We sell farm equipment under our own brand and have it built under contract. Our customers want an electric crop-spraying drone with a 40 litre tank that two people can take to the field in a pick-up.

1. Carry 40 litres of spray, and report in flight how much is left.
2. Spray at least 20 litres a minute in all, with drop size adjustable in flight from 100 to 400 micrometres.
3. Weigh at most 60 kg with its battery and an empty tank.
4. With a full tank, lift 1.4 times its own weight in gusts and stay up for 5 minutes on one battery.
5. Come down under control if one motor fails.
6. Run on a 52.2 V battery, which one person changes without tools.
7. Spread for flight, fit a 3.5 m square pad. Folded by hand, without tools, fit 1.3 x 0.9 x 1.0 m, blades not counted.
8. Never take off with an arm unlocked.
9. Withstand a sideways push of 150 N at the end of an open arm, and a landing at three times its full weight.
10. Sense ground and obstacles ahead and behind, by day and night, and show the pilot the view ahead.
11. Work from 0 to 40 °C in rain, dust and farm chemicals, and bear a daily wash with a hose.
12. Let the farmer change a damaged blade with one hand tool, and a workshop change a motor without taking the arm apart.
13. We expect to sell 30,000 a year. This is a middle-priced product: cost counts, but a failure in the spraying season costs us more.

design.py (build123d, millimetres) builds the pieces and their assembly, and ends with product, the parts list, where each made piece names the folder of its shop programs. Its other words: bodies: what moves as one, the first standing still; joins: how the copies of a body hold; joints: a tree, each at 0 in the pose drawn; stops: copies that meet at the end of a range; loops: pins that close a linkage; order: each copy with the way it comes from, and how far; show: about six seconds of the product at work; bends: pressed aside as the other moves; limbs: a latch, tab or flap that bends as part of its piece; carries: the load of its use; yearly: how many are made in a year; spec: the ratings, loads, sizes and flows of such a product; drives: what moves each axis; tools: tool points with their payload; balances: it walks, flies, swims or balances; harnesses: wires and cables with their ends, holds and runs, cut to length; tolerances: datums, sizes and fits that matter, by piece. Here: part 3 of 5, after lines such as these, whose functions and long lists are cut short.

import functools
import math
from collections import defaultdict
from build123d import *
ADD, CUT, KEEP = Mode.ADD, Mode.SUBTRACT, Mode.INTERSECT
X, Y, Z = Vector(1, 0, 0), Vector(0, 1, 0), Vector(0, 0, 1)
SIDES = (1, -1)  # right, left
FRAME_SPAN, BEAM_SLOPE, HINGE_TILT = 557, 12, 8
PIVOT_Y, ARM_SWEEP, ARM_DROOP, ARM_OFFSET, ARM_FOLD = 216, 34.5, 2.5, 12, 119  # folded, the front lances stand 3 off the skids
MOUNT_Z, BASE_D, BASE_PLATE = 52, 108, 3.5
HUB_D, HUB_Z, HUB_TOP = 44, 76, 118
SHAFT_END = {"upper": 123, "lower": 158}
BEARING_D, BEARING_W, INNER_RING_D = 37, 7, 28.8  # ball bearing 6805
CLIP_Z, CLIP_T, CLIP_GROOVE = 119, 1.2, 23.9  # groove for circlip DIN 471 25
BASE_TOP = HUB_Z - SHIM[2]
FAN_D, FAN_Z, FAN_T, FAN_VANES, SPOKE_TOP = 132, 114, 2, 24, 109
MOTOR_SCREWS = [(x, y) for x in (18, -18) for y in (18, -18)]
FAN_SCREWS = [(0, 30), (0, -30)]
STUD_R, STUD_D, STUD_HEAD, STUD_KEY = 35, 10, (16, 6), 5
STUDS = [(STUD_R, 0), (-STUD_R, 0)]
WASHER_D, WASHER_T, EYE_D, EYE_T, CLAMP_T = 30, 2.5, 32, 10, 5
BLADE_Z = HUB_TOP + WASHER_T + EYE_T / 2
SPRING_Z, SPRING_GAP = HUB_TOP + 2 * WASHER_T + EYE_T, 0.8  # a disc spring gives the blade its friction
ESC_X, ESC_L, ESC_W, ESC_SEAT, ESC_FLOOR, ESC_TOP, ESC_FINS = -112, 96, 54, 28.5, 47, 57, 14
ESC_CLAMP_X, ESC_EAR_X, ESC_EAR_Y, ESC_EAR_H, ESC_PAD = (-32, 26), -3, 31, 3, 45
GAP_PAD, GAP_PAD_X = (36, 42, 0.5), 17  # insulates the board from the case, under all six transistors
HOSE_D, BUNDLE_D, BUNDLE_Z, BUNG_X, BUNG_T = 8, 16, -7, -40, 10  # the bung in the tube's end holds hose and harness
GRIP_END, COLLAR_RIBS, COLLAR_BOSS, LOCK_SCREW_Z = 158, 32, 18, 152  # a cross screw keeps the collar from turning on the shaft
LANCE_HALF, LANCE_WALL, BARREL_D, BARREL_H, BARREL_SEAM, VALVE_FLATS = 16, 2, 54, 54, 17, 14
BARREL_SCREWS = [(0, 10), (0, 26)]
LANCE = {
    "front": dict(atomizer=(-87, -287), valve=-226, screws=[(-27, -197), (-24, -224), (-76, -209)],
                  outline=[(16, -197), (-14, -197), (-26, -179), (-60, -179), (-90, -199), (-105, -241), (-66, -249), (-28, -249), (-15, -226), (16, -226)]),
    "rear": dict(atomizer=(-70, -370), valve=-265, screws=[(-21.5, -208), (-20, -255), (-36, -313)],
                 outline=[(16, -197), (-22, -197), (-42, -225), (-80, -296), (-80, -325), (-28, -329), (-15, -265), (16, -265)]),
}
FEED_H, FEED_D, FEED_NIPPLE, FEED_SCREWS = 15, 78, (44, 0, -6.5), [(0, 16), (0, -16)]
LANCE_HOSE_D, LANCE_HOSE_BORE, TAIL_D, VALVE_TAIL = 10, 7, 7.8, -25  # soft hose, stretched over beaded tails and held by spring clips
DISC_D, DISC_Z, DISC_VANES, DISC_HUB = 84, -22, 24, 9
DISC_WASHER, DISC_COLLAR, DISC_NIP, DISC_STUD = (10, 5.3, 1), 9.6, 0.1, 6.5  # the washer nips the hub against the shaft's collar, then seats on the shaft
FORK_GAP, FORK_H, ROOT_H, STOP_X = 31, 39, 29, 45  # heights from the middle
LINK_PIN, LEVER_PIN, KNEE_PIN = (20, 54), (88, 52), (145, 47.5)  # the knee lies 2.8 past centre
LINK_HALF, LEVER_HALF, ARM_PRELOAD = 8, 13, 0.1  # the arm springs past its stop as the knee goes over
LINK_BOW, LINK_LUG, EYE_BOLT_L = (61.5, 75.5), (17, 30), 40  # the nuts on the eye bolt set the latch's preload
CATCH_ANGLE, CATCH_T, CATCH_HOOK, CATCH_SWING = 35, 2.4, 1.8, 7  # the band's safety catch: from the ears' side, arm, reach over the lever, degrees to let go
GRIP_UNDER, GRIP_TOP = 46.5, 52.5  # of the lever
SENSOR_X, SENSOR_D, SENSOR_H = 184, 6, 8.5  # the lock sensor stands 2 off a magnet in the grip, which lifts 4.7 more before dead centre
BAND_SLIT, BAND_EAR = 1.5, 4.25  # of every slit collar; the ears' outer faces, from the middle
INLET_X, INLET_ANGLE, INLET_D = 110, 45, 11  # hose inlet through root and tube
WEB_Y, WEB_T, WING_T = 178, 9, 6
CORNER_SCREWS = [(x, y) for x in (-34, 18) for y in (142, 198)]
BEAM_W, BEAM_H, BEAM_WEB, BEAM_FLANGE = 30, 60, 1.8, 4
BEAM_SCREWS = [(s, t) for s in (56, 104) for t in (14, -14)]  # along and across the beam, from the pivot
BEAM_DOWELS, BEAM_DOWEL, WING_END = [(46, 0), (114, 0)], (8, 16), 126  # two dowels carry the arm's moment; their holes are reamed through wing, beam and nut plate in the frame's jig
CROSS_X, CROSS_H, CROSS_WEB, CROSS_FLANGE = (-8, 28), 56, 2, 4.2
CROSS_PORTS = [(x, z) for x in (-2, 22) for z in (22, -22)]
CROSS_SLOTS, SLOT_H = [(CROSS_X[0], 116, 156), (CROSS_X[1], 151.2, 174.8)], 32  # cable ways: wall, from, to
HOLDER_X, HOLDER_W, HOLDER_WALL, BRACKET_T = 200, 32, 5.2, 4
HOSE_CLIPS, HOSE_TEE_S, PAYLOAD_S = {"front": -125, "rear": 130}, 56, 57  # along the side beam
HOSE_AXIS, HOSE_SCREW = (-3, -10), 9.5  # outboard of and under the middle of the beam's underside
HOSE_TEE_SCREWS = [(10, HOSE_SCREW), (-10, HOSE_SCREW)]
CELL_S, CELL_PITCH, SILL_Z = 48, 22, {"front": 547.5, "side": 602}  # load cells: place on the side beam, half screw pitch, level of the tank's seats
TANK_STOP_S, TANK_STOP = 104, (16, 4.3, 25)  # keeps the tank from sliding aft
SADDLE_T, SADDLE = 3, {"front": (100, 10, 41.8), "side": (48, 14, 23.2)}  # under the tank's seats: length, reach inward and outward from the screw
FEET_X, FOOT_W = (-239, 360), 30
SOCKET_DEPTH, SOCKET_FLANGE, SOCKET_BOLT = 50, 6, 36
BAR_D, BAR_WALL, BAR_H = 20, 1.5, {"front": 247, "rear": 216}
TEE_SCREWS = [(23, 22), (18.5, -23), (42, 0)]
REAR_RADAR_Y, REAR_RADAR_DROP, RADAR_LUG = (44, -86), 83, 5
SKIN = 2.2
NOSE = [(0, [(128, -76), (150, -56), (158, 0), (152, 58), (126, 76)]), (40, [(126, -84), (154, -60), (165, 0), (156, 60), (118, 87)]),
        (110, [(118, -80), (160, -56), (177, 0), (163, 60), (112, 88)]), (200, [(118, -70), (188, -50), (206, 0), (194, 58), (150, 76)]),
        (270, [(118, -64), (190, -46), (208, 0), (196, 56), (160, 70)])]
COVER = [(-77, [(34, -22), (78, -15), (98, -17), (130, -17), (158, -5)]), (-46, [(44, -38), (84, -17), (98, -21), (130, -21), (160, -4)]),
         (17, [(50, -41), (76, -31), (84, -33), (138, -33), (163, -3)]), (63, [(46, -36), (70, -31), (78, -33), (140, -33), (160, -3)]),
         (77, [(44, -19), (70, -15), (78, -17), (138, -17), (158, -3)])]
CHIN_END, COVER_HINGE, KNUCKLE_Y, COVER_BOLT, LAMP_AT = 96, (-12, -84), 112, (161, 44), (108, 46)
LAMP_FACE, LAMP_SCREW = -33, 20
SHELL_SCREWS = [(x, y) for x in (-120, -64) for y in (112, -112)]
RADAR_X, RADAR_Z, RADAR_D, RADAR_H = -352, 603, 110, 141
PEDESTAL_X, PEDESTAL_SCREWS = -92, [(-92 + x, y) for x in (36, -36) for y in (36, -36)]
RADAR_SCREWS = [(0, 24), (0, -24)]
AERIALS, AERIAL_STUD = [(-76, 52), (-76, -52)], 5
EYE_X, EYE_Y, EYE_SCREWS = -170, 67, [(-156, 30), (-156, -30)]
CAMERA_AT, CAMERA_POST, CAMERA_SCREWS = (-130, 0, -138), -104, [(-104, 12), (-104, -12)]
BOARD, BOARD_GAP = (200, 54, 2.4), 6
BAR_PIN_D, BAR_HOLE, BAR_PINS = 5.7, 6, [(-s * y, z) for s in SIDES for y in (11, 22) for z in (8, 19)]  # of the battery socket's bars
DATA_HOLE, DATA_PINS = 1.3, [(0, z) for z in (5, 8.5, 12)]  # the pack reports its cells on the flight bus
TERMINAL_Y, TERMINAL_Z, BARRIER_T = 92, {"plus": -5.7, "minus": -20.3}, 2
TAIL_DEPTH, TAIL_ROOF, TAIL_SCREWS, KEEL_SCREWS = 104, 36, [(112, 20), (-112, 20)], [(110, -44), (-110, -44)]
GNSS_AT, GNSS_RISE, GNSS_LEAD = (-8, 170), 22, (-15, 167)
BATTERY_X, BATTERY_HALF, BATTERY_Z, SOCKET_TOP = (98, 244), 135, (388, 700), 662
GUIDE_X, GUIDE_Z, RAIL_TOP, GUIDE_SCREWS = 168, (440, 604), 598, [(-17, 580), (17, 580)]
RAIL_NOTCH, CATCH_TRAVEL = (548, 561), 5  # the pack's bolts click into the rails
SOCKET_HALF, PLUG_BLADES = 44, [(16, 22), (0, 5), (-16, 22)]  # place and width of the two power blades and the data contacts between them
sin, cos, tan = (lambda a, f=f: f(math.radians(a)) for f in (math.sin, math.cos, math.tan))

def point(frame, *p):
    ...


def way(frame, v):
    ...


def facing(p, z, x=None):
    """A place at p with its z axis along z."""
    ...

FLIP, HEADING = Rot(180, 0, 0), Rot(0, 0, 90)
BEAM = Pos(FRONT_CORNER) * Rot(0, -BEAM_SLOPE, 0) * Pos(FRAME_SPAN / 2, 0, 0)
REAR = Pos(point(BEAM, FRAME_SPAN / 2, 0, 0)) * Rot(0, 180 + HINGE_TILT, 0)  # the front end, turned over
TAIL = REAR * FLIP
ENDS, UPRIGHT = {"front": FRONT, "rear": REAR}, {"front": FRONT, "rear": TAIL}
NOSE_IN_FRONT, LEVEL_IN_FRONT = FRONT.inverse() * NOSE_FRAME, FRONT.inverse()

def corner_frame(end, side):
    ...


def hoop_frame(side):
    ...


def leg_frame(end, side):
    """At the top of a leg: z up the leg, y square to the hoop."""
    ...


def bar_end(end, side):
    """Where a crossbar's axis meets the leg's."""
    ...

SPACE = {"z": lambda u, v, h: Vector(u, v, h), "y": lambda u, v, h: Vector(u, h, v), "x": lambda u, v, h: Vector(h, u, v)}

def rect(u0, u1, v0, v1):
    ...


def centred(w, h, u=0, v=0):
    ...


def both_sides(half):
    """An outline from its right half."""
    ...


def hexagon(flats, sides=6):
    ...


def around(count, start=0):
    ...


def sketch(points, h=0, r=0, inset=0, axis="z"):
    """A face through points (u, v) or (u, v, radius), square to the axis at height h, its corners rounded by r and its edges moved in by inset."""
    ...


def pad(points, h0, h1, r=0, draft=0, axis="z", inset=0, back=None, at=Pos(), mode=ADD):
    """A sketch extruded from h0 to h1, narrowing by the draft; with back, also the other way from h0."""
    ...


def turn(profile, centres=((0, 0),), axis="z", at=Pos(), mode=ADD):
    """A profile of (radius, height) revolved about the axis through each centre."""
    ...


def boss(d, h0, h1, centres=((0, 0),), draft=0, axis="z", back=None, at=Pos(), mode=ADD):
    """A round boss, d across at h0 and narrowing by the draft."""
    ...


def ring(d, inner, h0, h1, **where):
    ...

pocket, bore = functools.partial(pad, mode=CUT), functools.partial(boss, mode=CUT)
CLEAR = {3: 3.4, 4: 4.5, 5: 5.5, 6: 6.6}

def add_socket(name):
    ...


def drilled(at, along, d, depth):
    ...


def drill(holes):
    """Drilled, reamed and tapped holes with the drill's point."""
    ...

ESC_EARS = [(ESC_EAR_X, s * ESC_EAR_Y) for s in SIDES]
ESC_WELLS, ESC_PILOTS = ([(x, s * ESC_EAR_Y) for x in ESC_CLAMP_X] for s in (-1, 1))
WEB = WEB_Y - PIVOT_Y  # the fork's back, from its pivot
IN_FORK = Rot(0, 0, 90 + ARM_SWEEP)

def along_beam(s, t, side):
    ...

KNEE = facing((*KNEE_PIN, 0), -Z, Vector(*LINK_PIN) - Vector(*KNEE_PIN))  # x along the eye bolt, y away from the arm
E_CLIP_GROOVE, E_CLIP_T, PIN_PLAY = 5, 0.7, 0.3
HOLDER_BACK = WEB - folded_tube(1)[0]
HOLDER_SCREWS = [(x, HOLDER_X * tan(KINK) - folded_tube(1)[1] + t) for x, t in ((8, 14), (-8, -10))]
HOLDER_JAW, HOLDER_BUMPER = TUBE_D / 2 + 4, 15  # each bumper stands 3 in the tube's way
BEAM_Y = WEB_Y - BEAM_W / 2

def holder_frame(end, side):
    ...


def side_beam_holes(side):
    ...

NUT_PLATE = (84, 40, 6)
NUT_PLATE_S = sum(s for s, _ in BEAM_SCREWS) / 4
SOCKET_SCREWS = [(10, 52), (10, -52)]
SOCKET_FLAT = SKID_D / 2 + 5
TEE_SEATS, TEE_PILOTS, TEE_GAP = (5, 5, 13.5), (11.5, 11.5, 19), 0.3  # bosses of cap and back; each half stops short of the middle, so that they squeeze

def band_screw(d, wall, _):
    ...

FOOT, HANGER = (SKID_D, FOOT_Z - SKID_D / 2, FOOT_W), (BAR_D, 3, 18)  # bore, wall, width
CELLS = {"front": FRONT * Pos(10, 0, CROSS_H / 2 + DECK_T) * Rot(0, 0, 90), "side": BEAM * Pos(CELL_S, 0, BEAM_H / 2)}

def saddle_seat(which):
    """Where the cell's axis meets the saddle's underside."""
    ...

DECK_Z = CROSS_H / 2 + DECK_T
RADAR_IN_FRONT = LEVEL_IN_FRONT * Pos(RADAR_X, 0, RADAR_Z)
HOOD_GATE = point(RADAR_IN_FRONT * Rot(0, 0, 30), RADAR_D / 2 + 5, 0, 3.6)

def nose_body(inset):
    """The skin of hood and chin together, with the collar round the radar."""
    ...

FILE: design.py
def hood_trim():
    """What lies under and ahead of the hood's rim, with the notch over the hinge forks."""
    with BuildPart() as trim:
        pad([(0, 200), (0, 0), (400, 0), (400, -300), (-200, -300), (-200, 200)], -300, 300, axis="y", at=NOSE_IN_FRONT)
        pad([(-78, -100), (-73, FORK_H + 5, 4), (200, FORK_H + 5), (200, -100)], -300, 300, axis="y")
        bore(16, DECK_Z - 1, 56, SHELL_SCREWS[2:])  # it spares the rear screw wells
    return trim.part


def hood_openings():
    """The bay for the tank, the ends of the wings, and the holes for radar, cameras and screws."""
    bay = [(-34, -126, 10), (26, -191, 10), (200, -191), (200, 191), (26, 191, 10), (-34, 126, 10)]
    with BuildPart() as openings:
        pad(bay, 60, 170, draft=-1, inset=-1, at=Pos(-7, 0, 0))
        pad([(76, 46), (20, 130), (20, 170), (200, 170), (200, 46)], -300, 300, axis="y")
        boss(RADAR_D + 4, 80, 170, [(RADAR_IN_FRONT.position.X, 0)], draft=-1)
        boss(17, 50, 170, [(EYE_X, s * EYE_Y) for s in SIDES], draft=-1)
        boss(9, DECK_Z + 2.5, 170, SHELL_SCREWS, draft=-1)
    return openings.part


def make_hood(moulded=False):
    with BuildPart() as room:
        add(nose_body(SKIN))
        bore(13, DECK_Z, 170, SHELL_SCREWS, draft=-1)
    with BuildPart() as hood:
        add(nose_body(0))
        add(bolt_lugs())
        boss(4.6, HOOD_GATE.Z - 3.4, HOOD_GATE.Z, [(HOOD_GATE.X, HOOD_GATE.Y)], draft=3)  # pad of the sprue
        add(room.part, mode=CUT)
        add(hood_trim(), mode=CUT)
        add(hood_openings(), mode=CUT)
        bore(CLEAR[4], DECK_Z, DECK_Z + 3, SHELL_SCREWS)
        if not moulded:
            drill(HOOD_HOLES)
    return hood.part


def bolt_lugs():
    """On the hood's cheeks, for the cover's two bolts; the seam cuts them off below."""
    y, z = COVER_BOLT
    back, top = point(NOSE_IN_FRONT, 11, 0, z).X, point(NOSE_IN_FRONT, 8, 0, z + 6).Z
    with BuildPart() as lugs:
        for s in SIDES:
            pad(rect(back - 30, back, s * (y - 12), s * (y + 5)), top, top - 48, r=3, draft=-1.5)
        pad(centred(400, 300), -1, 4, axis="x", at=NOSE_IN_FRONT, mode=KEEP)
    return lugs.part


HOOD_HOLES = [drilled(point(NOSE_IN_FRONT, 0, s * COVER_BOLT[0], COVER_BOLT[1]), way(NOSE_IN_FRONT, X), 5, 6) for s in SIDES]


def chin_trim():
    with BuildPart() as trim:
        pad([(0, -300), (0, 0), (CHIN_END - 14, 0), (CHIN_END - 14, -48), (CHIN_END, -62), (CHIN_END, -300), (400, -300), (400, 200), (-200, 200), (-200, -300)], -300, 300, axis="y", at=NOSE_IN_FRONT)
        bore(16, 1 - DECK_Z, -56, SHELL_SCREWS[2:])
    return trim.part


def chin_openings():
    with BuildPart() as openings:
        boss(9, -DECK_Z - 2.5, -170, SHELL_SCREWS, draft=-1)
        pad(centred(28, 43, CAMERA_POST + 1), -60, -170, r=4, draft=-1)
    return openings.part


CHIN_LUGS = [s * KNUCKLE_Y + e * 11 for s in SIDES for e in SIDES]
CHIN_HOLES = [drilled(point(NOSE_IN_FRONT, COVER_HINGE[0], s * (KNUCKLE_Y + 14), COVER_HINGE[1]), Y * -s, 2.9, 29) for s in SIDES]
CHIN_HOLES += [drilled((x, y, -115), Z, 11, 50) for x, y in AERIALS]
HINGE_IN_FRONT, CHIN_LIP = point(NOSE_IN_FRONT, COVER_HINGE[0], 0, COVER_HINGE[1]), point(NOSE_IN_FRONT, 0.5, 0, -75.5)


def lug_slots():
    """The drafted slices in which the hinge lugs lie."""
    with BuildPart() as slots:
        for y in CHIN_LUGS:
            pad(rect(HINGE_IN_FRONT.X - 4.4, -110, y - 1.3, y + 1.3), HINGE_IN_FRONT.Z - 5, -40, draft=-1)
    return slots.part


def lug_blades():
    """The rim is notched above each hinge lug, where the mould's blade passes."""
    with BuildPart() as blades:
        add(lug_slots())
        pad([(CHIN_LIP.X - 6, CHIN_LIP.Z), (CHIN_LIP.X + 1.5, CHIN_LIP.Z), (CHIN_LIP.X + 3, -40), (CHIN_LIP.X - 6, -40)], -150, 150, axis="y", mode=KEEP)
    return blades.part


def make_chin(moulded=False):
    x, _, z = HINGE_IN_FRONT
    with BuildPart() as lugs:
        add(lug_slots())
        pad([(x - 6, z + 0.5), (x - 2, z + 4.5), (CHIN_LIP.X - 1.5, z + 6.5), (CHIN_LIP.X, CHIN_LIP.Z), (-122, -90.5), (x + 8, z - 4.5), (x - 2, z - 4.5), (x - 6, z - 0.5)], -150, 150, axis="y", mode=KEEP)
    with BuildPart() as room:
        add(nose_body(SKIN))
        bore(13, -DECK_Z, -170, SHELL_SCREWS, draft=-1)
    with BuildPart() as chin:
        add(nose_body(0))
        add(chin_trim(), mode=CUT)
        add(lugs.part)
        add(room.part, mode=CUT)
        add(chin_openings(), mode=CUT)
        add(lug_blades(), mode=CUT)
        bore(CLEAR[4], -DECK_Z, -DECK_Z - 3, SHELL_SCREWS)
        if not moulded:
            drill(CHIN_HOLES)
    return chin.part


def cover_body(inset):
    """The front cover in the nose's frame: a faceted snout between two lamp cheeks that fall away toward the hinge."""
    rim = both_sides([(y, z, 0 if z == 0 else 16) for y, z in NOSE[0][1]])
    with BuildPart() as body:
        loft([sketch([(x + inset * 1.15, y, r) for y, x, r in both_sides([*((y, x, 9) for y, x in half), (175, 20, 0)])], z) for z, half in COVER], ruled=True)
        pad(rim, 0, -50, draft=11, axis="x", inset=inset, mode=KEEP)
    return body.part


LAMP_SCREWS = [(LAMP_SCREW * e, -24) for e in SIDES]
COVER_HOLES = [drilled((COVER_HINGE[0], s * (KNUCKLE_Y + 10), COVER_HINGE[1]), Y * -s, 3.2, 21) for s in SIDES]

def make_front_cover(moulded=False):
    (x, z), (by, bz) = COVER_HINGE, COVER_BOLT
    screws = [(s * LAMP_AT[0] + u, LAMP_AT[1] + v) for s in SIDES for u, v in LAMP_SCREWS]
    with BuildPart() as cover:
        add(cover_body(0))
        for s in SIDES:
            pad(centred(18.4, 17, s * KNUCKLE_Y, z + 4.5), x + 3, x - 3, r=1, draft=2, axis="x")  # knuckles
            pad([(x + 3, -73), (x + 3, -76.2), (0, -76), (0, -74.5)], s * KNUCKLE_Y - 9.2, s * KNUCKLE_Y + 9.2, axis="y")
            pad(centred(17.4, 14, s * KNUCKLE_Y, z - 7.5), x + 3, x - 3, r=1, draft=2, axis="x")  # heel that stops it open
            pad([(s * (by - 12), bz - 8), (s * (by + 5.5), bz - 5, 4), (s * (by + 5.5), bz + 5, 4), (s * (by - 12), bz + 8)], 0, -3, draft=2, axis="x")  # bolt ears
        add(cover_body(SKIN), mode=CUT)
        boss(6.6, LAMP_FACE + 1, LAMP_FACE + 10, screws, draft=1, axis="x")
        bore(2.3, LAMP_FACE + 1.8, LAMP_FACE + 10, screws, axis="x")
        for s in SIDES:
            pocket(centred(56.4, 28.4, s * LAMP_AT[0], LAMP_AT[1]), LAMP_FACE - 1, LAMP_FACE + 3, r=12.2, axis="x")
        bore(CLEAR[4], 0, -3, [(s * by, bz) for s in SIDES], axis="x")
        if not moulded:
            drill(COVER_HOLES)
    return cover.part


def make_lamp():
    """x = 0 is the cover's face."""
    with BuildPart() as lamp:
        pad(centred(56, 28), -1, 20, r=12, axis="x")
        pad(rect(-LAMP_SCREW - 4, LAMP_SCREW + 4, -28, 0), 10, 12, r=3, axis="x")
        pad(centred(1.6, 20), 20, 25, axis="x", at=[Pos(0, y, 0) for y in (-18, -13, -8, 8, 13, 18)])
        bore(3.2, 10, 12, LAMP_SCREWS, axis="x")
        bore(18, -1, 3, [(13, 0), (-13, 0)], axis="x")
        add_socket("lamp")
    return lamp.part


def make_lens(d):
    with BuildPart() as lens:
        turn([(0, 0), (d / 2, 0), (d / 2, 4), (d / 3, 4 + d / 9), (0, 4 + d / 6)])
    return lens.part


def make_cable_boot():
    with BuildPart() as boot:
        pad(both_sides([(13, -30), (20, -18), (20, 30)]), 0, 20, r=7, draft=10)
        fillet(boot.faces().sort_by(Axis.Z)[-1].edges(), 2.5)
        pocket(both_sides([(13, -30), (20, -18), (20, 30)]), 0, 18, r=7, draft=10, inset=2)
    return boot.part


def make_radar_pedestal(moulded=False):
    """z = 0 on the deck; the top leans, so that the radar stands upright."""
    with BuildPart() as pedestal:
        boss(84, 0, 110, draft=2)
        pocket(centred(200, 200), 0, 60, at=PEDESTAL_TOP)
        pad(centred(86, 86), 0, 3, r=7, draft=2)
        add(pedestal_room(2.5), mode=CUT)
        bore(CLEAR[4], 0, 3, [(x - PEDESTAL_X, y) for x, y in PEDESTAL_SCREWS])
        bore(26, 40, 110, [(PEDESTAL_TOP.position.X, 0)])
        if not moulded:
            drill(PEDESTAL_HOLES)
    return pedestal.part


PEDESTAL_TOP = Pos(-PEDESTAL_X, 0, -DECK_Z) * RADAR_IN_FRONT
PEDESTAL_HOLES = [drilled(point(PEDESTAL_TOP, x, y, 0), way(PEDESTAL_TOP, -Z), CLEAR[4], 4) for x, y in RADAR_SCREWS]


def pedestal_room(wall):
    with BuildPart() as room:
        boss(84 - 2 * wall, 0, 110, draft=2)
        pocket(centred(200, 200), -wall, 60, at=PEDESTAL_TOP)
    return room.part


def make_radar_base(rear=False):
    """The radar's drive housing; its dome stands on z = 22."""
    with BuildPart() as base:
        boss(RADAR_D, 0, 22)
        bore(10.1, 8, 22)
        if rear:
            boss(RADAR_D - 22, 0, -14, draft=15)
            pocket(centred(4, 90), -14, -8, at=[Pos(s * x, 0) for x in (12, 20, 28) for s in SIDES])  # cooling fins
            for y in reversed(REAR_RADAR_Y):
                z = y - REAR_RADAR_Y[1] + 11
                pad(rect(RADAR_D / 2, REAR_RADAR_DROP - 13.5, BAND_EAR, BAND_EAR + RADAR_LUG), z - 8, z + 8)  # lugs
                bore(CLEAR[4], 0, 10, [(REAR_RADAR_DROP - BAR_D / 2 - HANGER[1] - 5, z)], axis="y")
            pad([(RADAR_D / 2 - 3, 2), (RADAR_D / 2 + 3, 2), (RADAR_D / 2 + 3, z + 8), (RADAR_D / 2, z + 8), (RADAR_D / 2, 22), (RADAR_D / 2 - 3, 22)], -10, 10, axis="y")  # spine
        else:
            bore(4, 0, 8, RADAR_SCREWS)
        add_socket("rear radar" if rear else "front radar")
    return base.part


def make_radar_dome():
    with BuildPart() as dome:
        turn([(RADAR_D / 2, 22), (RADAR_D / 2 - 3, RADAR_H, 6), (0, RADAR_H), (0, RADAR_H - 2), (RADAR_D / 2 - 5, RADAR_H - 2, 4), (RADAR_D / 2 - 2, 22)])
    return dome.part


def make_radar_scanner():
    with BuildPart() as scanner:
        boss(10, 8, RADAR_H - 2.2)
        pad(centred(84, 12), 30, RADAR_H - 14, r=2)
    return scanner.part


def make_upper_binocular():
    with BuildPart() as unit:
        pad(rect(EYE_X - 9, EYE_X + 8, -EYE_Y - 12, EYE_Y + 12), DECK_Z, DECK_Z + 14, r=6)
        pad(rect(EYE_X, EYE_X + 20, -38, 38), DECK_Z, DECK_Z + 2, r=4)
        turn([(0, DECK_Z), (7.5, DECK_Z), (7.5, 71), (5, 71), (3.5, 73.5), (0, 74.5)], [(EYE_X, s * EYE_Y) for s in SIDES])
        bore(CLEAR[4], DECK_Z, DECK_Z + 2, EYE_SCREWS)
        add_socket("binocular")
    return unit.part


def make_gimbal():
    """Post, lower binocular bar and the yoke of the pilot camera."""
    x, _, z = CAMERA_AT
    with BuildPart() as gimbal:
        pad(centred(22, 40, CAMERA_POST), -DECK_Z, -112, r=3)
        pad(rect(-134, -108, -58, 58), -114, -103, r=10)
        turn([(0, -114), (7, -114), (7, -116), (4, -118), (0, -119)], [(-122, 46), (-122, -46)])
        for s in SIDES:
            pad([(CAMERA_POST + 10, -110), (CAMERA_POST - 10, -110), (x - 20, z + 6, 12), (x - 6, z - 22, 14), (x + 18, z - 8, 12)], s * 15.3, s * 25, axis="y")
        bore(8.1, -21, 21, [(x, z)], axis="y")
        bore(4, -DECK_Z, -DECK_Z - 9, CAMERA_SCREWS)
        add_socket("gimbal")
    return gimbal.part


def make_pilot_camera():
    with BuildPart() as camera:
        turn([(0, -15), (18, -15, 4), (18, 15, 4), (0, 15)], axis="y")
        boss(8, -20.8, 20.8, axis="y")
        turn([(0, 0), (10, 0), (10, -20), (7, -20), (6, -19), (0, -20)], axis="x")
    return camera.part


def make_aerial():
    """A radio rod that screws into the lower deck."""
    with BuildPart() as aerial:
        turn([(0, AERIAL_STUD), (2, AERIAL_STUD), (2, 0), (4.5, 0), (4.5, -70), (3.5, -74), (3.5, -140, 3), (0, -140)])
    return aerial.part


# ================================================================ tail and battery
TAIL_KEEL = [(104, -80), (131, -56)]


def tail_body(inset):
    face = CROSS_X[0]
    with BuildPart() as body:
        pad(both_sides([*TAIL_KEEL, (TAIL_KEEL[1][0], TAIL_ROOF)]), face, face - TAIL_DEPTH + inset, r=14, draft=3, axis="x", inset=inset)
        chamfer(body.faces().sort_by(Axis.X)[0].edges(), 5 - inset / 2)
        pad(centred(2 * WEB_Y - 1, CROSS_H + 2), face, face - 66 + inset, r=6, draft=1.5, axis="x", inset=inset)
    return body.part


def tail_notches():
    """For the arm cables and antenna leads at each end, the battery socket's bars on top, and cables and drains below."""
    face = CROSS_X[0]
    with BuildPart() as notches:
        for s in SIDES:
            pad(centred(14, 53, s * WEB_Y), face, face - 59, draft=1.5, axis="x")
            pad(centred(28, 10, s * (GNSS_LEAD[1] + 4), CROSS_H / 2), face, face - 16, draft=3, axis="x")
        pad(centred(60, 14, 0, 36), face, face - 14, draft=3, axis="x")
        for y in (-72, -24, 24, 72):
            pad(centred(34, 14, y, -80), face, face - 8, draft=3, axis="x")
    return notches.part


def make_tail_cover():
    face = CROSS_X[0]
    with BuildPart() as room:
        add(tail_body(SKIN))
        bore(10.4, face, face - TAIL_DEPTH, TAIL_SCREWS + KEEL_SCREWS, draft=-1, axis="x")
    with BuildPart() as cover:
        add(tail_body(0))
        add(room.part, mode=CUT)
        add(tail_notches(), mode=CUT)
        bore(7, face - 2.5, face - TAIL_DEPTH, TAIL_SCREWS + KEEL_SCREWS, draft=-1, axis="x")
        bore(CLEAR[3], face, face - 3, TAIL_SCREWS + KEEL_SCREWS, axis="x")
    return cover.part


def make_tail_wall():
    """Closes the tail cover under the cross beam."""
    face, top = CROSS_X[0], -CROSS_H / 2
    with BuildPart() as wall:
        pad(both_sides([*TAIL_KEEL, (TAIL_KEEL[1][0], top, 0)]), face, face + SKIN, r=14, draft=2, axis="x")
        pad([(face, top), (face + 24, top - 0.24), (face + 24, top - 2.4), (face, top - 2.7)], -100, 100, axis="y")
        pad(centred(9, 9), top - 2.7, top, at=[Pos(x, y) for x, y in SOCKET_SCREWS])  # seats of the screws
        boss(6.4, face + SKIN, face + 9, KEEL_SCREWS, draft=1, axis="x")
        bore(2.45, face, face + 9, KEEL_SCREWS, draft=0.7, axis="x")
        for x, y in SOCKET_SCREWS:
            pocket([(x - 2.2, y - 2.2, 2), (x + 12, y - 2.5), (x + 12, y + 2.5), (x - 2.2, y + 2.2, 2)], top - 3, top)
    return wall.part


GNSS_SCREWS = [(x - GNSS_AT[0], y - GNSS_AT[1]) for x, y in CORNER_SCREWS]
GNSS_TOP = Pos(0, 0, GNSS_RISE) * Rot(0, HINGE_TILT, 0)


def gnss_room(wall):
    with BuildPart() as room:
        boss(66 - 2 * wall, 0, 40, draft=8)
        pocket(centred(200, 200), -wall, 60, at=GNSS_TOP)
    return room.part


def make_antenna_foot():
    with BuildPart() as foot:
        add(gnss_room(0))
        pad(centred(66, 70), 0, 3, r=7, draft=2, inset=-0.5)
        add(gnss_room(SKIN), mode=CUT)
        bore(CLEAR[5], 0, 3, GNSS_SCREWS)
        bore(13, 10, 40)
    return foot.part


def make_gnss_antenna():
    with BuildPart() as antenna:
        turn([(0, -10), (6, -10), (6, 0), (27, 0), (26, 10, 3), (19.5, 14, 3), (17, 52, 4), (0, 52)])
    return antenna.part


def make_battery():
    (x0, x1), (z0, z1), room = BATTERY_X, BATTERY_Z, catch_body(CATCH_TRAVEL, 0.1)
    with BuildPart() as battery:
        pad(rect(x0, x1, -BATTERY_HALF, BATTERY_HALF), z0, z1, r=12)
        chamfer(battery.edges().group_by(Axis.Z)[0] + battery.edges().group_by(Axis.Z)[-1], 5)
        pad(rect(x1 - 10, x1 + 48, -46, 46), SOCKET_TOP, z1 - 6, r=8)  # head with the plug
        for y, width in PLUG_BLADES:
            pad(centred(6, width, x1 + 30, y), SOCKET_TOP - 14, SOCKET_TOP)
        pad(both_sides([(80, z1 - 2), (66, z1 + 34, 12)]), GUIDE_X - 11, GUIDE_X + 11, axis="x")  # handle
        pocket(both_sides([(62, z1), (54, z1 + 22, 6)]), GUIDE_X - 12, GUIDE_X + 12, axis="x")
        for s in SIDES:
            pocket(centred(12, 11, GUIDE_X, s * BATTERY_HALF), z0, RAIL_TOP - 0.2)  # it hangs on the guides by the ends of these grooves
        for x in (x0, x1):
            pocket(centred(4, 180, x), z0 + 30, z0 + 38, at=[Pos(0, 0, 20 * k) for k in range(8)])  # cooling slots
        add([room, room.mirror(Plane.XZ)], mode=CUT)
    return battery.part


def catch_body(travel, play):
    """One of the pack's two sprung bolts, from its ramped nose in the groove to its tab beside the handle; with travel, the room that it needs."""
    (low, high), top, nose = RAIL_NOTCH, BATTERY_Z[1], BATTERY_HALF - 0.5
    with BuildPart() as body:
        pad([(118 - travel, low + 1), (nose - 5, low + 1), (nose, high - 3), (nose, high - 0.4), (122, high - 0.4), (122, top - 8), (20 - travel, top - 8), (20 - travel, top - 14), (118 - travel, top - 14)],
            GUIDE_X - 5 - play, GUIDE_X + 5 + play, axis="x", inset=-play)
        pad([(GUIDE_X, top - 14), (GUIDE_X + 34, top - 14), (GUIDE_X + 34, top + 14, 4), (GUIDE_X + 16, top + 14, 4), (GUIDE_X + 16, top - 8), (GUIDE_X, top - 8)], 20 - travel, 25, axis="y", inset=-play)
    return body.part


def make_battery_catch(side):
    with BuildPart() as catch:
        add(catch_body(0, 0))
        if side < 0:
            mirror(about=Plane.XZ, mode=Mode.REPLACE)
    return catch.part


def make_battery_socket():
    """In the tail's frame. Its contacts float in the housing; its bars are moulded in, and stand 1 off the board on the shoulders of their pins."""
    level, face, top = TAIL.inverse(), CROSS_X[0] - BOARD_GAP - BOARD[2], CROSS_H / 2
    with BuildPart() as socket:
        pad(rect(CROSS_X[0] + 0.2, 25, -SOCKET_HALF, SOCKET_HALF), top, 80, r=1)
        pocket(rect(200, 340, -60, 60), SOCKET_TOP, SOCKET_TOP + 60, at=level)
        pad(centred(16, 120, 10), top, top + 4, r=6)
        for y, width in PLUG_BLADES:
            pocket(centred(6.4, width + 0.4, BATTERY_X[1] + 30, y), SOCKET_TOP - 15, SOCKET_TOP, at=level)
        pad([(-4, TAIL_ROOF + 1), (face - 5, TAIL_ROOF + 1), (face - 5, 2), (face - 1, 2), (face - 1, top + 1), (-4, top + 1)], -28, 28, axis="y")
        pad([(-4, TAIL_ROOF + 0.2), (-30, TAIL_ROOF + 0.2), (-30, TAIL_ROOF + 1.4), (-4, TAIL_ROOF + 3)], -37, 37, axis="y")  # drip lip over the cover's notch
        bore(8, face, face - 6, [(0, 22)], axis="x")
        boss(9, face - 1, face, BAR_PINS, axis="x")
        for d, pins in ((BAR_PIN_D, BAR_PINS), (DATA_HOLE - 0.3, DATA_PINS)):
            boss(d, face - 1, face + BOARD[2] + 1.5, pins, axis="x")
        bore(CLEAR[4], top, 40, SOCKET_SCREWS)
    return socket.part


TAIL_SEAL = (8, 86, 9)  # shuts the slot between the cover's roof and the beam, on each side of the socket
# along the board from its end, and off its underside
BARRIER = [(-15, BOARD[2]), (0, BOARD[2]), (0, 0), (-3, 0), (-3, -3.5), (13, -3.5, 2), (13, 18, 3), (-15, 18, 3)]


def make_terminal_barrier():
    """Bonded over the board's end between the plus and minus lugs, which it also keeps from turning."""
    with BuildPart() as barrier:
        pad(BARRIER, 0, BARRIER_T)
    return barrier.part


GUIDE_T = WEB_Y - BEAM_W - BATTERY_HALF - 0.5
GUIDE_OUTLINE = [(-28, GUIDE_Z[0]), (28, GUIDE_Z[0]), (30, GUIDE_Z[1]), (-30, GUIDE_Z[1])]


def guide_body(inset):
    """z = 0 lies on the side beam; the rail runs in the battery's groove."""
    with BuildPart() as body:
        pad(GUIDE_OUTLINE, 0, GUIDE_T - inset, r=5, draft=1.5, inset=inset)
        pad([(-5.4, GUIDE_Z[0] + 8), (5.4, GUIDE_Z[0] + 8), (5.4, RAIL_TOP - 16), (3.6, RAIL_TOP), (-3.6, RAIL_TOP), (-5.4, RAIL_TOP - 16)], 2, GUIDE_T + 5 - inset, draft=1, inset=inset)
    return body.part


def make_battery_guide():
    with BuildPart() as guide:
        add(guide_body(0))
        add(guide_body(2.5), mode=CUT)
        boss(13.5, 0, GUIDE_T - 1, GUIDE_SCREWS, draft=-1)
        bore(9, BRACKET_T, GUIDE_T, GUIDE_SCREWS, draft=-1)
        bore(CLEAR[4], 0, BRACKET_T, GUIDE_SCREWS)
        bore(10, GUIDE_T - 3, GUIDE_T, [(x, z) for x in (16, -16) for z in (465, 500, 535)])
        pocket(rect(-8, 8, *RAIL_NOTCH), GUIDE_T, GUIDE_T + 6, draft=-1)
    return guide.part


# ================================================================ standard parts
CAP_HEAD = {3: (5.5, 2.5), 4: (7, 3), 5: (8.5, 4), 6: (10, 5)}  # head, key
BUTTON_HEAD = {3: (5.7, 2), 4: (7.6, 2.5), 5: (9.5, 3), 6: (10.5, 4)}
LOCK_NUT = {4: (7, 3.2, 5), 5: (8, 4.7, 6.2), 6: (10, 5.2, 7)}  # across flats, hexagon, whole height


def make_screw(standard, d, length):
    with BuildPart() as screw:
        if standard == "TAPPING":
            turn([(0, -length), (0.1 * d, -length), (d / 2, 0.8 * d - length), (d / 2, 0), (0.95 * d, 0), (0.95 * d, 0.48 * d), (0.62 * d, 0.83 * d), (0, 0.83 * d)])
            pocket(centred(d, 0.25 * d), 0.4 * d, d, at=around(4)[:2])
        elif standard == "ISO10642":
            turn([(0, -length), (0.38 * d, -length), (d / 2, 0.12 * d - length), (d / 2, -0.62 * d), (1.12 * d, 0), (0, 0)])
            pocket(hexagon(BUTTON_HEAD[d][1]), 0, -0.4 * d)
        else:
            head, key = (CAP_HEAD if standard == "ISO4762" else BUTTON_HEAD)[d]
            crown = [(head / 2, 0.9 * d), (head / 2 - 0.1 * d, d)] if standard == "ISO4762" else [(head / 2, 0.1 * d), (head * 0.4, 0.36 * d), (head * 0.23, 0.55 * d)]
            turn([(0, -length), (0.38 * d, -length), (d / 2, 0.12 * d - length), (d / 2, 0), (head / 2, 0), *crown, (0, crown[-1][1])])
            pocket(hexagon(key), 0.45 * crown[-1][1], d)
    return screw.part


def make_nut(d, flats, high, whole=0, dome=False):
    with BuildPart() as nut:
        pad(hexagon(flats), 0, high)
        if whole:
            turn([(0, high), (0.47 * flats, high), (0.47 * flats, whole, 0.44 * flats if dome else 1), (0, whole)])
        bore(d, 0, 0.72 * whole if dome else high + whole)
    return nut.part


def make_circlip():
    with BuildPart() as clip:
        ring(29.5, CLIP_GROOVE, 0, CLIP_T)
        pad(rect(12, 16.2, -5, 5), 0, CLIP_T, r=1)
        pocket(rect(0, 20, -1, 1), 0, CLIP_T)
        bore(2, 0, CLIP_T, [(14.2, 3), (14.2, -3)])
    return clip.part


def make_dowel(d, length):
    return make_turned([(0, 0), (0.4 * d, 0), (d / 2, 0.1 * d), (d / 2, length - 0.1 * d), (0.4 * d, length), (0, length)])


def make_grommet(hole, cable, wall):
    lip = hole / 2 + 2
    return make_turned([(cable / 2, -2), (lip, -2), (lip, 0), (hole / 2, 0), (hole / 2, wall), (lip, wall), (lip, wall + 2), (cable / 2, wall + 2)])


def make_slot_grommet(wall, y0, y1):
    """Lines one of the cross beam's cable ways."""
    slot, x0 = rect(y0, y1, -SLOT_H / 2, SLOT_H / 2), wall - CROSS_WEB * (wall > 0)
    with BuildPart() as grommet:
        pad(slot, x0, x0 + CROSS_WEB, r=8, axis="x")
        for face, out in ((x0, -1), (x0 + CROSS_WEB, 1)):
            pad(slot, face, face + out, r=8, axis="x", inset=-0.5 if CROSS_X[0] < face < CROSS_X[1] else -1.2)
        pocket(slot, x0 - 1, x0 + CROSS_WEB + 1, r=8, axis="x", inset=1)
    return grommet.part


def make_hose_clip():
    """z = 0 lies on the side beam's underside."""
    y, z = HOSE_AXIS
    with BuildPart() as clip:
        pad([(y - 2, 0), (HOSE_SCREW + 5, 0), (HOSE_SCREW + 5, -2), (y + 2, -2), (y + 2, z), (y - 2, z)], -5, 5, axis="x")
        boss(HOSE_D + 3, -5, 5, [HOSE_AXIS], axis="x")
        bore(HOSE_D, -5, 5, [HOSE_AXIS], axis="x")
        bore(CLEAR[4], -2, 0, [(0, HOSE_SCREW)])
    return clip.part


HOSE_TEE_ARM, HOSE_TEE_BRANCH = 22, 16


def make_hose_tee():
    y, z = HOSE_AXIS
    with BuildPart() as tee:
        pad(rect(-16, 16, -10, HOSE_SCREW + 5), 0, -2, r=3)
        pad(centred(30, 4, 0, y), 0, z)
        boss(HOSE_D + 5, -HOSE_TEE_ARM, HOSE_TEE_ARM, [HOSE_AXIS], axis="x")
        boss(17, y + 2, -HOSE_TEE_BRANCH, [(0, z)], axis="y")
        bore(5.5, -HOSE_TEE_ARM, HOSE_TEE_ARM, [HOSE_AXIS], axis="x")
        bore(8, y, -HOSE_TEE_BRANCH, [(0, z)], axis="y")
        bore(CLEAR[4], -2, 0, HOSE_TEE_SCREWS)
    return tee.part


LAMP_LEAD_D, LAMP_CLIP_H = 4.4, 4.5


def make_cable_clip():
    with BuildPart() as clip:
        pad(centred(14, 14), 0, 1.5, r=2)
        boss(LAMP_LEAD_D + 2.4, -3, 3, [(0, LAMP_CLIP_H)], axis="x")
        bore(LAMP_LEAD_D, -3, 3, [(0, LAMP_CLIP_H)], axis="x")
    return clip.part


def make_o_ring(inner, cord):
    with BuildPart() as seal:
        Torus((inner + cord) / 2, cord / 2)
    return seal.part


def make_turned(profile):
    """A bought part that is round about z."""
    with BuildPart() as part:
        turn(profile)
    return part.part


RIVET = [(0, 1.3), (2.5, 1.2), (4, 0.3), (4, 0), (2.09, 0), (2.09, -8), (0, -8)]  # as set, swollen in its hole
INLET_MOUTHS = (22, 61)  # a push-in socket at each end, with collet and O-ring
HOSE_INLET = [(HOSE_D / 2, INLET_MOUTHS[0]), (INLET_D / 2 - 0.05, INLET_MOUTHS[0]), (INLET_D / 2 - 0.05, 49), (7, 49), (7, INLET_MOUTHS[1]), (HOSE_D / 2, INLET_MOUTHS[1]),
              (HOSE_D / 2, 47), (2.5, 47), (2.5, 36), (HOSE_D / 2, 36)]
BLANKING_PLUG = [(0, 41), (INLET_D / 2 - 0.3, 41), (INLET_D / 2 + 0.4, 42), (INLET_D / 2 + 0.4, 46), (0, 47)]
VENT = [(5, -3), (5.7, -3), (6.35, 0), (6, 0), (6, 3), (11, 3), (10, 9), (1.5, 10), (1.5, 7), (5, 7)]
BUMPER = [(0, HOLDER_WALL + 3), (2, HOLDER_WALL + 3), (3.2, HOLDER_WALL), (2.5, HOLDER_WALL), (2.5, 0), (7, 0), (7, -7, 4), (0, -7)]
RIVET_NUT = [(2, 0), (3.5, 0), (3.04, -0.5), (3.04, -8.5), (2, -8.5)]  # as set, without the bulge behind the wall
LOCK_SENSOR = [(0, -6.5), (SENSOR_D / 2, -6.5), (SENSOR_D / 2, 0), (5, 0), (4, SENSOR_H), (0, SENSOR_H)]


# ================================================================ where everything goes, in the order of assembly
PLACES, BODIES = defaultdict(list), defaultdict(list, frame=[])
ORDER, JOINS, JOINTS, DRIVES, STOPS, LOOPS, BENDS, LIMBS = ([] for _ in range(8))
NAMED = {}


def xyz(v):
    return [round(c, 5) + 0 for c in Vector(v)]


def world(v):
    """A point or direction of the aircraft in the product's frame."""
    return xyz(point(HEADING, Vector(v)))


def put(steps, name, at, come=Z, travel=60, body="frame", **joins):
    """One step that fits a copy at each place, from the way that is given in its own frame; joins names what holds it."""
    places, names = at if isinstance(at, list) else [at], []
    for place in places:
        PLACES[name].append(place)
        names.append(f"{name}-{len(PLACES[name])}")
    BODIES[body] += names
    JOINS.extend([copy, other, kind] for copy in names for kind, others in joins.items() for other in ([others] if isinstance(others, str) else others))
    if come is None:  # it comes with the copy before it, as one bought unit
        steps[-1]["put"] = steps[-1]["put"] + names
    else:
        steps.append({"put": names, "from": world(way(places[0], come)), "travel": travel} if steps else {"put": names})
    return names if isinstance(at, list) else names[0]


def screws(steps, name, frame, spots, height, out=Z, body="frame", travel=0):
    """Screws whose heads bear at that height, along an axis of the frame."""
    axis = "x" if out.X else "y" if out.Y else "z"
    travel = travel or float(name.split("x")[-1]) + 4
    return put(steps, name, [frame * facing(SPACE[axis](u, v, height), out) for u, v in spots], Z, travel, body)


def put_group(steps, name, own, come, travel):
    steps += [{"group": name, "steps": own}, {"put": ["@" + name], "from": world(come), "travel": travel}]


def joint(name, on, frame, axis=Z, kind="hinge", **more):
    JOINTS.append({"name": name, "type": kind, "on": on, "moves": name, "at": world(frame.position), "axis": world(way(frame, axis)), **more})
    return JOINTS[-1]


def drive(name, fixed, moving, rated, peak, rpm):
    DRIVES.append({"joint": name, "by": [fixed, moving], "rated": rated, "peak": peak, "speed": 6 * rpm})


def place_of(copy):
    name, _, number = copy.rpartition("-")
    return PLACES[name][int(number) - 1]


HAND = {1: "right", -1: "left"}
CORNERS = [(end, side) for end in ENDS for side in SIDES]
ROTOR_ANGLE = {"front right": (24, 31), "front left": (-25, 39), "rear right": (120, 22), "rear left": (87, 150)}  # upper and lower, from the arm


def under_beam(s, side):
    """On a side beam's underside, y outboard."""
    return BEAM * Pos(s, side * BEAM_Y, -BEAM_H / 2) * Rot(0, 0, 90 - 90 * side)


def fit_saddle(key, name, at):
    NAMED[key, "saddle"] = put(ORDER, name, at, Z, 20)
    screws(ORDER, "Sunk screw M4x10", at, [(0, 0)], SADDLE_T - 0.12)


def fit_frame():
    for end in ENDS:
        steps = ORDER if end == "front" else []
        cross = put(steps, f"{end.title()} cross beam", UPRIGHT[end])
        for name, come in (("Board grommet", -X), ("Beam grommet", X)):
            put(steps, name, [UPRIGHT[end], UPRIGHT[end] * FLIP], come, 8, snap=cross)
        for side in SIDES:
            NAMED[end, side, "fork"] = put(steps, f"Hinge fork {HAND[side]}", corner_frame(end, side), Y)
            screws(steps, "Screw M5x20", corner_frame(end, side), CROSS_PORTS, WEB + WEB_T, Y)
        if end == "rear":
            put_group(ORDER, "rear frame", steps, way(REAR, -X), 120)
            break
        for side in SIDES:
            own, beam = [], BEAM * Pos(0, side * BEAM_Y, 0)
            NAMED[side, "beam"] = put(own, f"Side beam {HAND[side]}", beam)
            for hole in side_beam_holes(side):
                if "countersink" in hole and "ream" not in hole:  # the nuts are upset behind the web
                    put(own, "Rivet nut", beam * facing(hole["at"], -hole["along"]), Z, 12, press=NAMED[side, "beam"])
            for e in SIDES:
                plate = beam * facing((e * (FRAME_SPAN / 2 - NUT_PLATE_S), side * (BEAM_W / 2 - BEAM_WEB), 0), Y * -side, X * e)
                NAMED["rear" if e > 0 else "front", side, "plate"] = put(own, "Nut plate", plate, X, 110, glue=NAMED[side, "beam"])
            put_group(ORDER, f"{HAND[side]} beam", own, way(BEAM, X), 100)
    for end, side in CORNERS:
        dowels = [corner_frame(end, side) * facing((x, WEB - BEAM_WEB - NUT_PLATE[2], z), Y) for x, z in (along_beam(s, t, side) for s, t in BEAM_DOWELS)]
        put(ORDER, "Frame dowel", dowels, Z, 20, press=NAMED[end, side, "plate"])
        screws(ORDER, "Screw M5x14", corner_frame(end, side), [along_beam(s, t, side) for s, t in BEAM_SCREWS], WEB + WING_T, Y)
        clip = under_beam(HOSE_CLIPS[end], side)
        NAMED[end, side, "clip"] = put(ORDER, "Hose clip", clip, -Z, 10)
        screws(ORDER, "Button screw M4x8", clip, [(0, HOSE_SCREW)], -2, -Z)
        holder = holder_frame(end, side)
        NAMED[end, side, "holder"] = put(ORDER, "Arm holder", holder, Y, 30)
        screws(ORDER, "Button screw M4x12", holder, HOLDER_SCREWS, HOLDER_BACK + BRACKET_T - 0.1, Y)
        NAMED[end, side, "bumpers"] = [put(ORDER, "Bumper", holder * facing((0, HOLDER_BUMPER, s * HOLDER_JAW), Z * s), -Z, 12, snap=NAMED[end, side, "holder"]) for s in SIDES]
    for side in SIDES:
        guide = facing((GUIDE_X, side * (WEB_Y - BEAM_W), 0), Y * -side, X * side)
        NAMED[side, "guide"] = put(ORDER, "Battery guide", guide, Z, 30)
        screws(ORDER, "Button screw M4x12", guide, GUIDE_SCREWS, BRACKET_T, travel=24)
        stop = BEAM * Pos(TANK_STOP_S, side * BEAM_Y, BEAM_H / 2)
        put(ORDER, "Tank stop", stop, Z, 20)
        screws(ORDER, "Screw M4x30", stop, [(0, 0)], TANK_STOP[2])
        cell = Pos(0, side * BEAM_Y, 0) * CELLS["side"]
        NAMED[side, "cell"] = put(ORDER, "Load cell", cell, Z, 20)
        screws(ORDER, "Button screw M4x8", cell, [(CELL_PITCH, 0), (-CELL_PITCH, 0)], 4)
        fit_saddle(side, "Side saddle", Pos(saddle_seat("side") + Y * (side * BEAM_Y)) * Rot(0, 0, 90 - 90 * side))
        NAMED[side, "tee"] = put(ORDER, "Hose tee", under_beam(HOSE_TEE_S, side), -Z, 10)
        screws(ORDER, "Button screw M4x8", under_beam(HOSE_TEE_S, side), HOSE_TEE_SCREWS, -2, -Z)
    NAMED["payload grommet"] = put(ORDER, "Small grommet", BEAM * facing((PAYLOAD_S, BEAM_W / 2 - BEAM_Y, 0), -Y), -Z, 8, snap=NAMED[-1, "beam"])


def shut_band(steps, at, size, side, body="frame"):
    for s, name in ((side, "Button screw M4x16"), (-side, "Lock nut M4")):
        screws(steps, name, at, [band_screw(*size)], s * BAND_EAR, X * s, body, 20)


def fit_landing_gear():
    steps = []
    for side in SIDES:
        NAMED[side, "skid"] = skid = put(steps, "Skid", hoop_frame(side), Z * -side, 60)
        for x in FEET_X:
            foot = hoop_frame(side) * facing((x, 0, 0), X, -Z)
            put(steps, "Foot", foot, clamp=skid)
            steps[-1] = {"put": steps[-1]["put"], "in_place": "opened"}
            shut_band(steps, foot, FOOT, side)
        for end in ENDS:
            leg = leg_frame(end, side)
            put(steps, f"Leg socket {end} {HAND[side]}", leg, Z, SOCKET_DEPTH + 5)
            screws(steps, "Button screw M5x45", leg, [(0, -SOCKET_BOLT)], -side * SOCKET_FLAT, Y * -side)
            screws(steps, "Lock nut M5", leg, [(0, -SOCKET_BOLT)], side * SOCKET_FLAT, Y * side, travel=14)
    for end in ENDS:
        middle, up = (bar_end(end, 1) + bar_end(end, -1)) / 2, way(leg_frame(end, 1), Z)
        across = Y.cross(up).normalized()
        own = []
        NAMED[end, "bar"] = bar = put(own, f"{end.title()} crossbar", facing(middle, across, Y))
        if end == "rear":
            NAMED["hangers"] = [put(own, "Radar hanger", facing(middle + Y * y, Y, X), Z * math.copysign(1, y), 150, clamp=bar) for y in REAR_RADAR_Y]
        put_group(steps, f"{end} bar", own, across, 60)
        for side in SIDES:
            tee = facing(bar_end(end, side), across * -side, Y * -side)
            for half, name in ((1, "Tee cap"), (-1, "Tee back")):
                put(steps, name, tee, Z * half, 30, clamp=[NAMED[side, "skid"], bar])
            for spot, high in zip(TEE_SCREWS, TEE_SEATS):
                screws(steps, "Tapping screw 3.5x16" if high < 10 else "Tapping screw 3.5x32", tee, [spot], high)
    put_group(ORDER, "landing gear", steps, -Z, 100)
    for end, side in CORNERS:
        screws(ORDER, "Screw M5x14", UPRIGHT[end], [(x, side * y) for x, y in CORNER_SCREWS], -FORK_H - SOCKET_FLANGE, -Z, travel=70 if end == "front" else 35)
    middle = (bar_end("rear", 1) + bar_end("rear", -1)) / 2
    fit_radar("rear", facing(middle + Vector(0, REAR_RADAR_Y[1] - 11, -REAR_RADAR_DROP), Y, Z), -X, 20)
    for hanger in NAMED["hangers"]:
        screws(ORDER, "Button screw M4x20", place_of(hanger), [band_screw(*HANGER)], BAND_EAR + RADAR_LUG, X)
        screws(ORDER, "Lock nut M4", place_of(hanger), [band_screw(*HANGER)], -BAND_EAR, -X, travel=12)


def fit_radar(end, at, come, travel):
    name = f"{end} radar"
    NAMED[name] = put(ORDER, f"{end.title()} radar base", at, come, travel)
    put(ORDER, f"{end.title()} radar dome", at, None)
    drive(name, NAMED[name], put(ORDER, f"{end.title()} radar scanner", at, None, body=name), 0.05, 0.12, 900)
    joint(name, "frame", at * Pos(0, 0, 15))

def fit_motor(steps, arm, which, pod, angle):
    """A direct-drive outrunner on a fixed hollow shaft; its bell is the rotor's body. With the fan off, a key reaches its four screws through the bell,
    and it comes off whole. The lift always bears on the solid shim; the wave spring lies at the other end."""
    rotor, flip = f"{arm[:-4]} {which} rotor", Pos() if which == "upper" else FLIP
    fixed, turning = pod * flip, pod * Rot(0, 0, angle) * flip
    inner, outer = ("Wave spring", "Bearing shim") if which == "upper" else ("Bearing shim", "Wave spring")
    own = []
    base = put(own, "Motor base", fixed, body=arm)
    shaft = put(own, f"{which.title()} motor shaft", fixed, -Z, 115, arm, press=base)
    NAMED[arm, which, "stator"] = put(own, "Stator", fixed, Z, 115, arm, glue=base)
    put_group(steps, f"{rotor} stator", own, way(fixed, Z), 20)
    screws(steps, "Screw M5x12", fixed, MOTOR_SCREWS, MOUNT_Z + BASE_PLATE, body=arm, travel=65)
    put(steps, inner, fixed * Pos(0, 0, BASE_TOP), Z, 90, arm)
    own = []
    NAMED[rotor] = cap = put(own, "Bell cap", turning, body=rotor)
    for z, come in ((HUB_Z, -Z), (HUB_TOP - BEARING_W, Z)):
        put(own, "Bearing outer ring", turning * Pos(0, 0, z), come, 12, rotor, press=cap)
        put(own, "Bearing inner ring", turning * Pos(0, 0, z), None, body=arm, press=shaft)  # a push fit, held against the hub by the wave spring
    magnets = put(own, "Magnet ring", turning, -Z, 45, rotor, glue=cap)
    put_group(steps, f"{rotor} bell", own, way(fixed, Z), 100)
    put(steps, outer, fixed * Pos(0, 0, HUB_TOP), Z, 45, arm)
    put(steps, "Circlip", fixed * Pos(0, 0, CLIP_Z), Z, 45, arm, snap=shaft)
    put(steps, "Fan disc", turning, Z, 60, rotor)
    screws(steps, "Button screw M3x12", turning, FAN_SCREWS, FAN_Z + FAN_T, body=rotor)
    joint(rotor, arm, pod * Pos(0, 0, (HUB_Z + HUB_TOP) / 2 * (1 if which == "upper" else -1)))
    drive(rotor, NAMED[arm, which, "stator"], magnets, 12, 19, 2500)  # 48 rpm/V: 0.2 N m an ampere
    return rotor, turning


def fit_blades(steps, rotor, turning, which, hand):
    for k, half_turn in enumerate(around(2)):
        name, eye = f"{rotor[:-6]} blade {k + 1}", turning * half_turn * Pos(STUD_R, 0, BLADE_Z)
        own, at = [], eye * (Pos() if which == "upper" else FLIP)
        kind = "CCW" if hand > 0 else "CW"
        core = put(own, f"Blade core {kind}", at, body=name)
        blade = put(own, f"Blade {kind}", at, Z, 20, name, overmould=core)
        washers = [put(own, "Blade washer", eye * face * Pos(0, 0, EYE_T / 2), Z, 10, name, press=blade) for face in (FLIP, Pos())]
        put_group(steps, name, own, way(turning, Z), 45)
        spring = put(steps, "Blade spring", eye * Pos(0, 0, SPRING_Z - BLADE_Z), Z, 45, rotor)
        joint(name, rotor, at, range=[-BLADE_SWING, BLADE_SWING], holds_by=[spring, washers[1]])
    put(steps, "Blade clamp", turning, Z, 45, rotor)
    put(steps, "Blade stud", [turning * Pos(x, y) for x, y in STUDS], Z, 40, rotor, glue=NAMED[rotor])  # medium-strength thread locker
    SPIN[rotor] = hand


BLADE_SWING, SPIN = 100, {}


def controller_frame(pod, which):
    return pod * (Pos() if which == "upper" else FLIP) * Pos(ESC_X, 0, 0) * Rot(-90, 0, 0)


ESC_BOARD_AT = Pos(0, 0, ESC_PAD - GAP_PAD[2]) * FLIP


def fit_controllers(steps, arm, pod, tube):
    frames = {which: controller_frame(pod, which) for which in SHAFT_END}
    for at in frames.values():
        put(steps, "Controller saddle", at, Z, 30, arm, clamp=tube)
    for which, at in frames.items():
        own = []
        screws(steps, "Tapping screw 2.9x13", at, ESC_WELLS, 3, body=arm, travel=42)
        NAMED[arm, which, "case"] = case = put(own, "Controller case", at, body=arm)
        sheet = put(own, "Gap pad", at * ESC_BOARD_AT * Pos(GAP_PAD_X, 0, -GAP_PAD[2]), Z, 25, arm, glue=case)
        NAMED[arm, which, "board"] = put(own, "Controller board", at * ESC_BOARD_AT, Z, 25, arm, glue=sheet)  # coated, then potted but for its solder lands; the resin is left out
        put(own, "Arm light", at * facing((-ESC_L / 2, 0, ESC_SEAT + 14), -X, Y), Z, 15, arm, glue=case)
        put_group(steps, f"{arm} {which} controller", own, way(at, Z), 30)
        screws(steps, "Tapping screw 2.9x9.5", at, ESC_EARS, ESC_SEAT + ESC_EAR_H, body=arm)


def fit_lance(steps, arm, end, pod):
    disc, (x, z) = f"{arm[:-4]} atomizer", LANCE[end]["atomizer"]
    at, own = pod * Pos(x, 0, z), []
    put(steps, "Lance collar", pod * FLIP, Z, 25, arm)
    screws(steps, "Button screw M3x8", pod * FLIP, [(0, LOCK_SCREW_Z)], COLLAR_BOSS, Y, arm)
    put(steps, f"{end.title()} lance back", pod, -Y, 40, arm)
    NAMED[arm, "valve"] = put(steps, "Solenoid valve", pod * Pos(0, 0, LANCE[end]["valve"]), Y, 40, arm)
    NAMED[arm, "atomizer"] = motor = put(own, "Atomizer motor", at, body=arm)
    drive(disc, motor, put(own, "Atomizer rotor", at, None, body=disc), 0.24, 0.4, 15000)
    NAMED[arm, "feed"] = put(own, "Feed cover", at, -Z, 35, arm)
    screws(own, "Button screw M3x8", at, FEED_SCREWS, -2, -Z, arm, 25)
    put(own, "Atomizer disc", at, -Z, 20, disc)
    screws(own, "Disc washer", at, [(0, 0)], DISC_Z, -Z, disc, 10)
    screws(own, "Dome nut M5", at, [(0, 0)], DISC_Z - DISC_WASHER[2], -Z, disc, 10)
    put_group(steps, disc, own, way(pod, Y), 70)
    put(steps, f"{end.title()} lance cap", pod, Y, 40, arm)
    for s in SIDES:
        screws(steps, "Button screw M3x8", at, BARREL_SCREWS, s * (BARREL_D / 2 - 0.4), Y * s, arm)
    screws(steps, "Tapping screw 2.9x13", pod, LANCE[end]["screws"], 2.5, Y, arm, 30)
    own = []
    tube = put(own, f"{end.title()} lance hose", pod, body=arm, press=[NAMED[arm, "valve"], NAMED[arm, "feed"]])
    for tail in (pod * Pos(0, 0, LANCE[end]["valve"] + VALVE_TAIL), at * facing(FEED_NIPPLE, -X, Z)):
        put(own, "Spring clip", tail, Z, 10, arm, clamp=tube)
    put_group(steps, f"{arm} lance hose", own, way(pod, (1, 0, -1)), 20)
    joint(disc, arm, at, -Z)  # it turns the way that tightens its nut


def stowed(end, side):
    """Rotor and blade angles at which one arm's four blades lie along it, a little to the outside."""
    name, values = f"{end} {HAND[side]}", {}
    for which, angle, splay in zip(SHAFT_END, ROTOR_ANGLE[name], BLADE_SPLAY[end]):
        turn_by = (-splay * side * (1 if end == "front" else -1) - angle) % 180 - 90
        first = 90 if sin(angle + turn_by) > 0 else -90
        values |= {f"{name} {which} rotor": turn_by, f"{name} {which} blade 1": first, f"{name} {which} blade 2": -first}
    return values


def before_folding(end, side):
    """The blades are stowed and the catch is held aside; the front arm folds in low, then the rear arm over it."""
    first = {f"front {HAND[side]} catch": CATCH_SWING, f"front {HAND[side]} latch": LATCH_SWING} if end == "rear" else {}
    return stowed("front", side) | stowed("rear", side) | first | {f"{end} {HAND[side]} catch": CATCH_SWING}


def latch_angle(fold):
    """How far the lever has swung on the arm when the arm is folded so far."""
    link, lever, knee = (Vector(*pin) for pin in (LINK_PIN, LEVER_PIN, KNEE_PIN))
    reach, span, long = (knee - lever).length, link.rotate(Axis.Z, fold) - lever, (knee - link).length
    corner = math.acos((span.length**2 + reach**2 - long**2) / (2 * span.length * reach))
    return round(math.degrees(math.atan2(span.Y, span.X) - corner - math.atan2(knee.Y - lever.Y, knee.X - lever.X)) % 360, 2)


BLADE_SPLAY, LATCH_SWING = {"front": (15, 24), "rear": (5, 44)}, latch_angle(ARM_FOLD)


def fit_latch(name, hinge, up):
    """The pins go in from above and have their clips below."""
    own, body, knee = [], f"{name} link", hinge * KNEE
    put(own, "Latch link", hinge, body=body)
    screws(own, "Lock nut M6", knee, [(0, 0)], LINK_LUG[1], X, body, 12)
    screws(own, "Thin nut M6", knee, [(0, 0)], LINK_LUG[0], -X, body, 12)
    put(own, "Eye bolt", knee, -X, EYE_BOLT_L, body)
    put_group(ORDER, body, own, way(hinge * IN_FORK.inverse(), -X), 60)
    own = []
    lever = put(own, "Latch lever", hinge, body=f"{name} latch")
    put(own, "Lock magnet", hinge * facing((SENSOR_X, GRIP_UNDER + 0.2, 0), Y), -Z, 6, f"{name} latch", glue=lever)
    put_group(ORDER, f"{name} lever", own, way(hinge, Y), 40)
    for pin, half, on in ((LINK_PIN, FORK_H, "frame"), (LEVER_PIN, LEVER_HALF, f"{name} latch"), (KNEE_PIN, LEVER_HALF, f"{name} latch")):
        head = hinge * facing((*pin, up * half), Z * up, -Y)
        copy = put(ORDER, "Link pin" if on == "frame" else "Lever pin", head, Z, 2 * half + 8, on)
        put(ORDER, "E-clip", head * Pos(0, 0, -2 * half - PIN_PLAY - E_CLIP_T), -X, 12, on, snap=copy)
    return lever
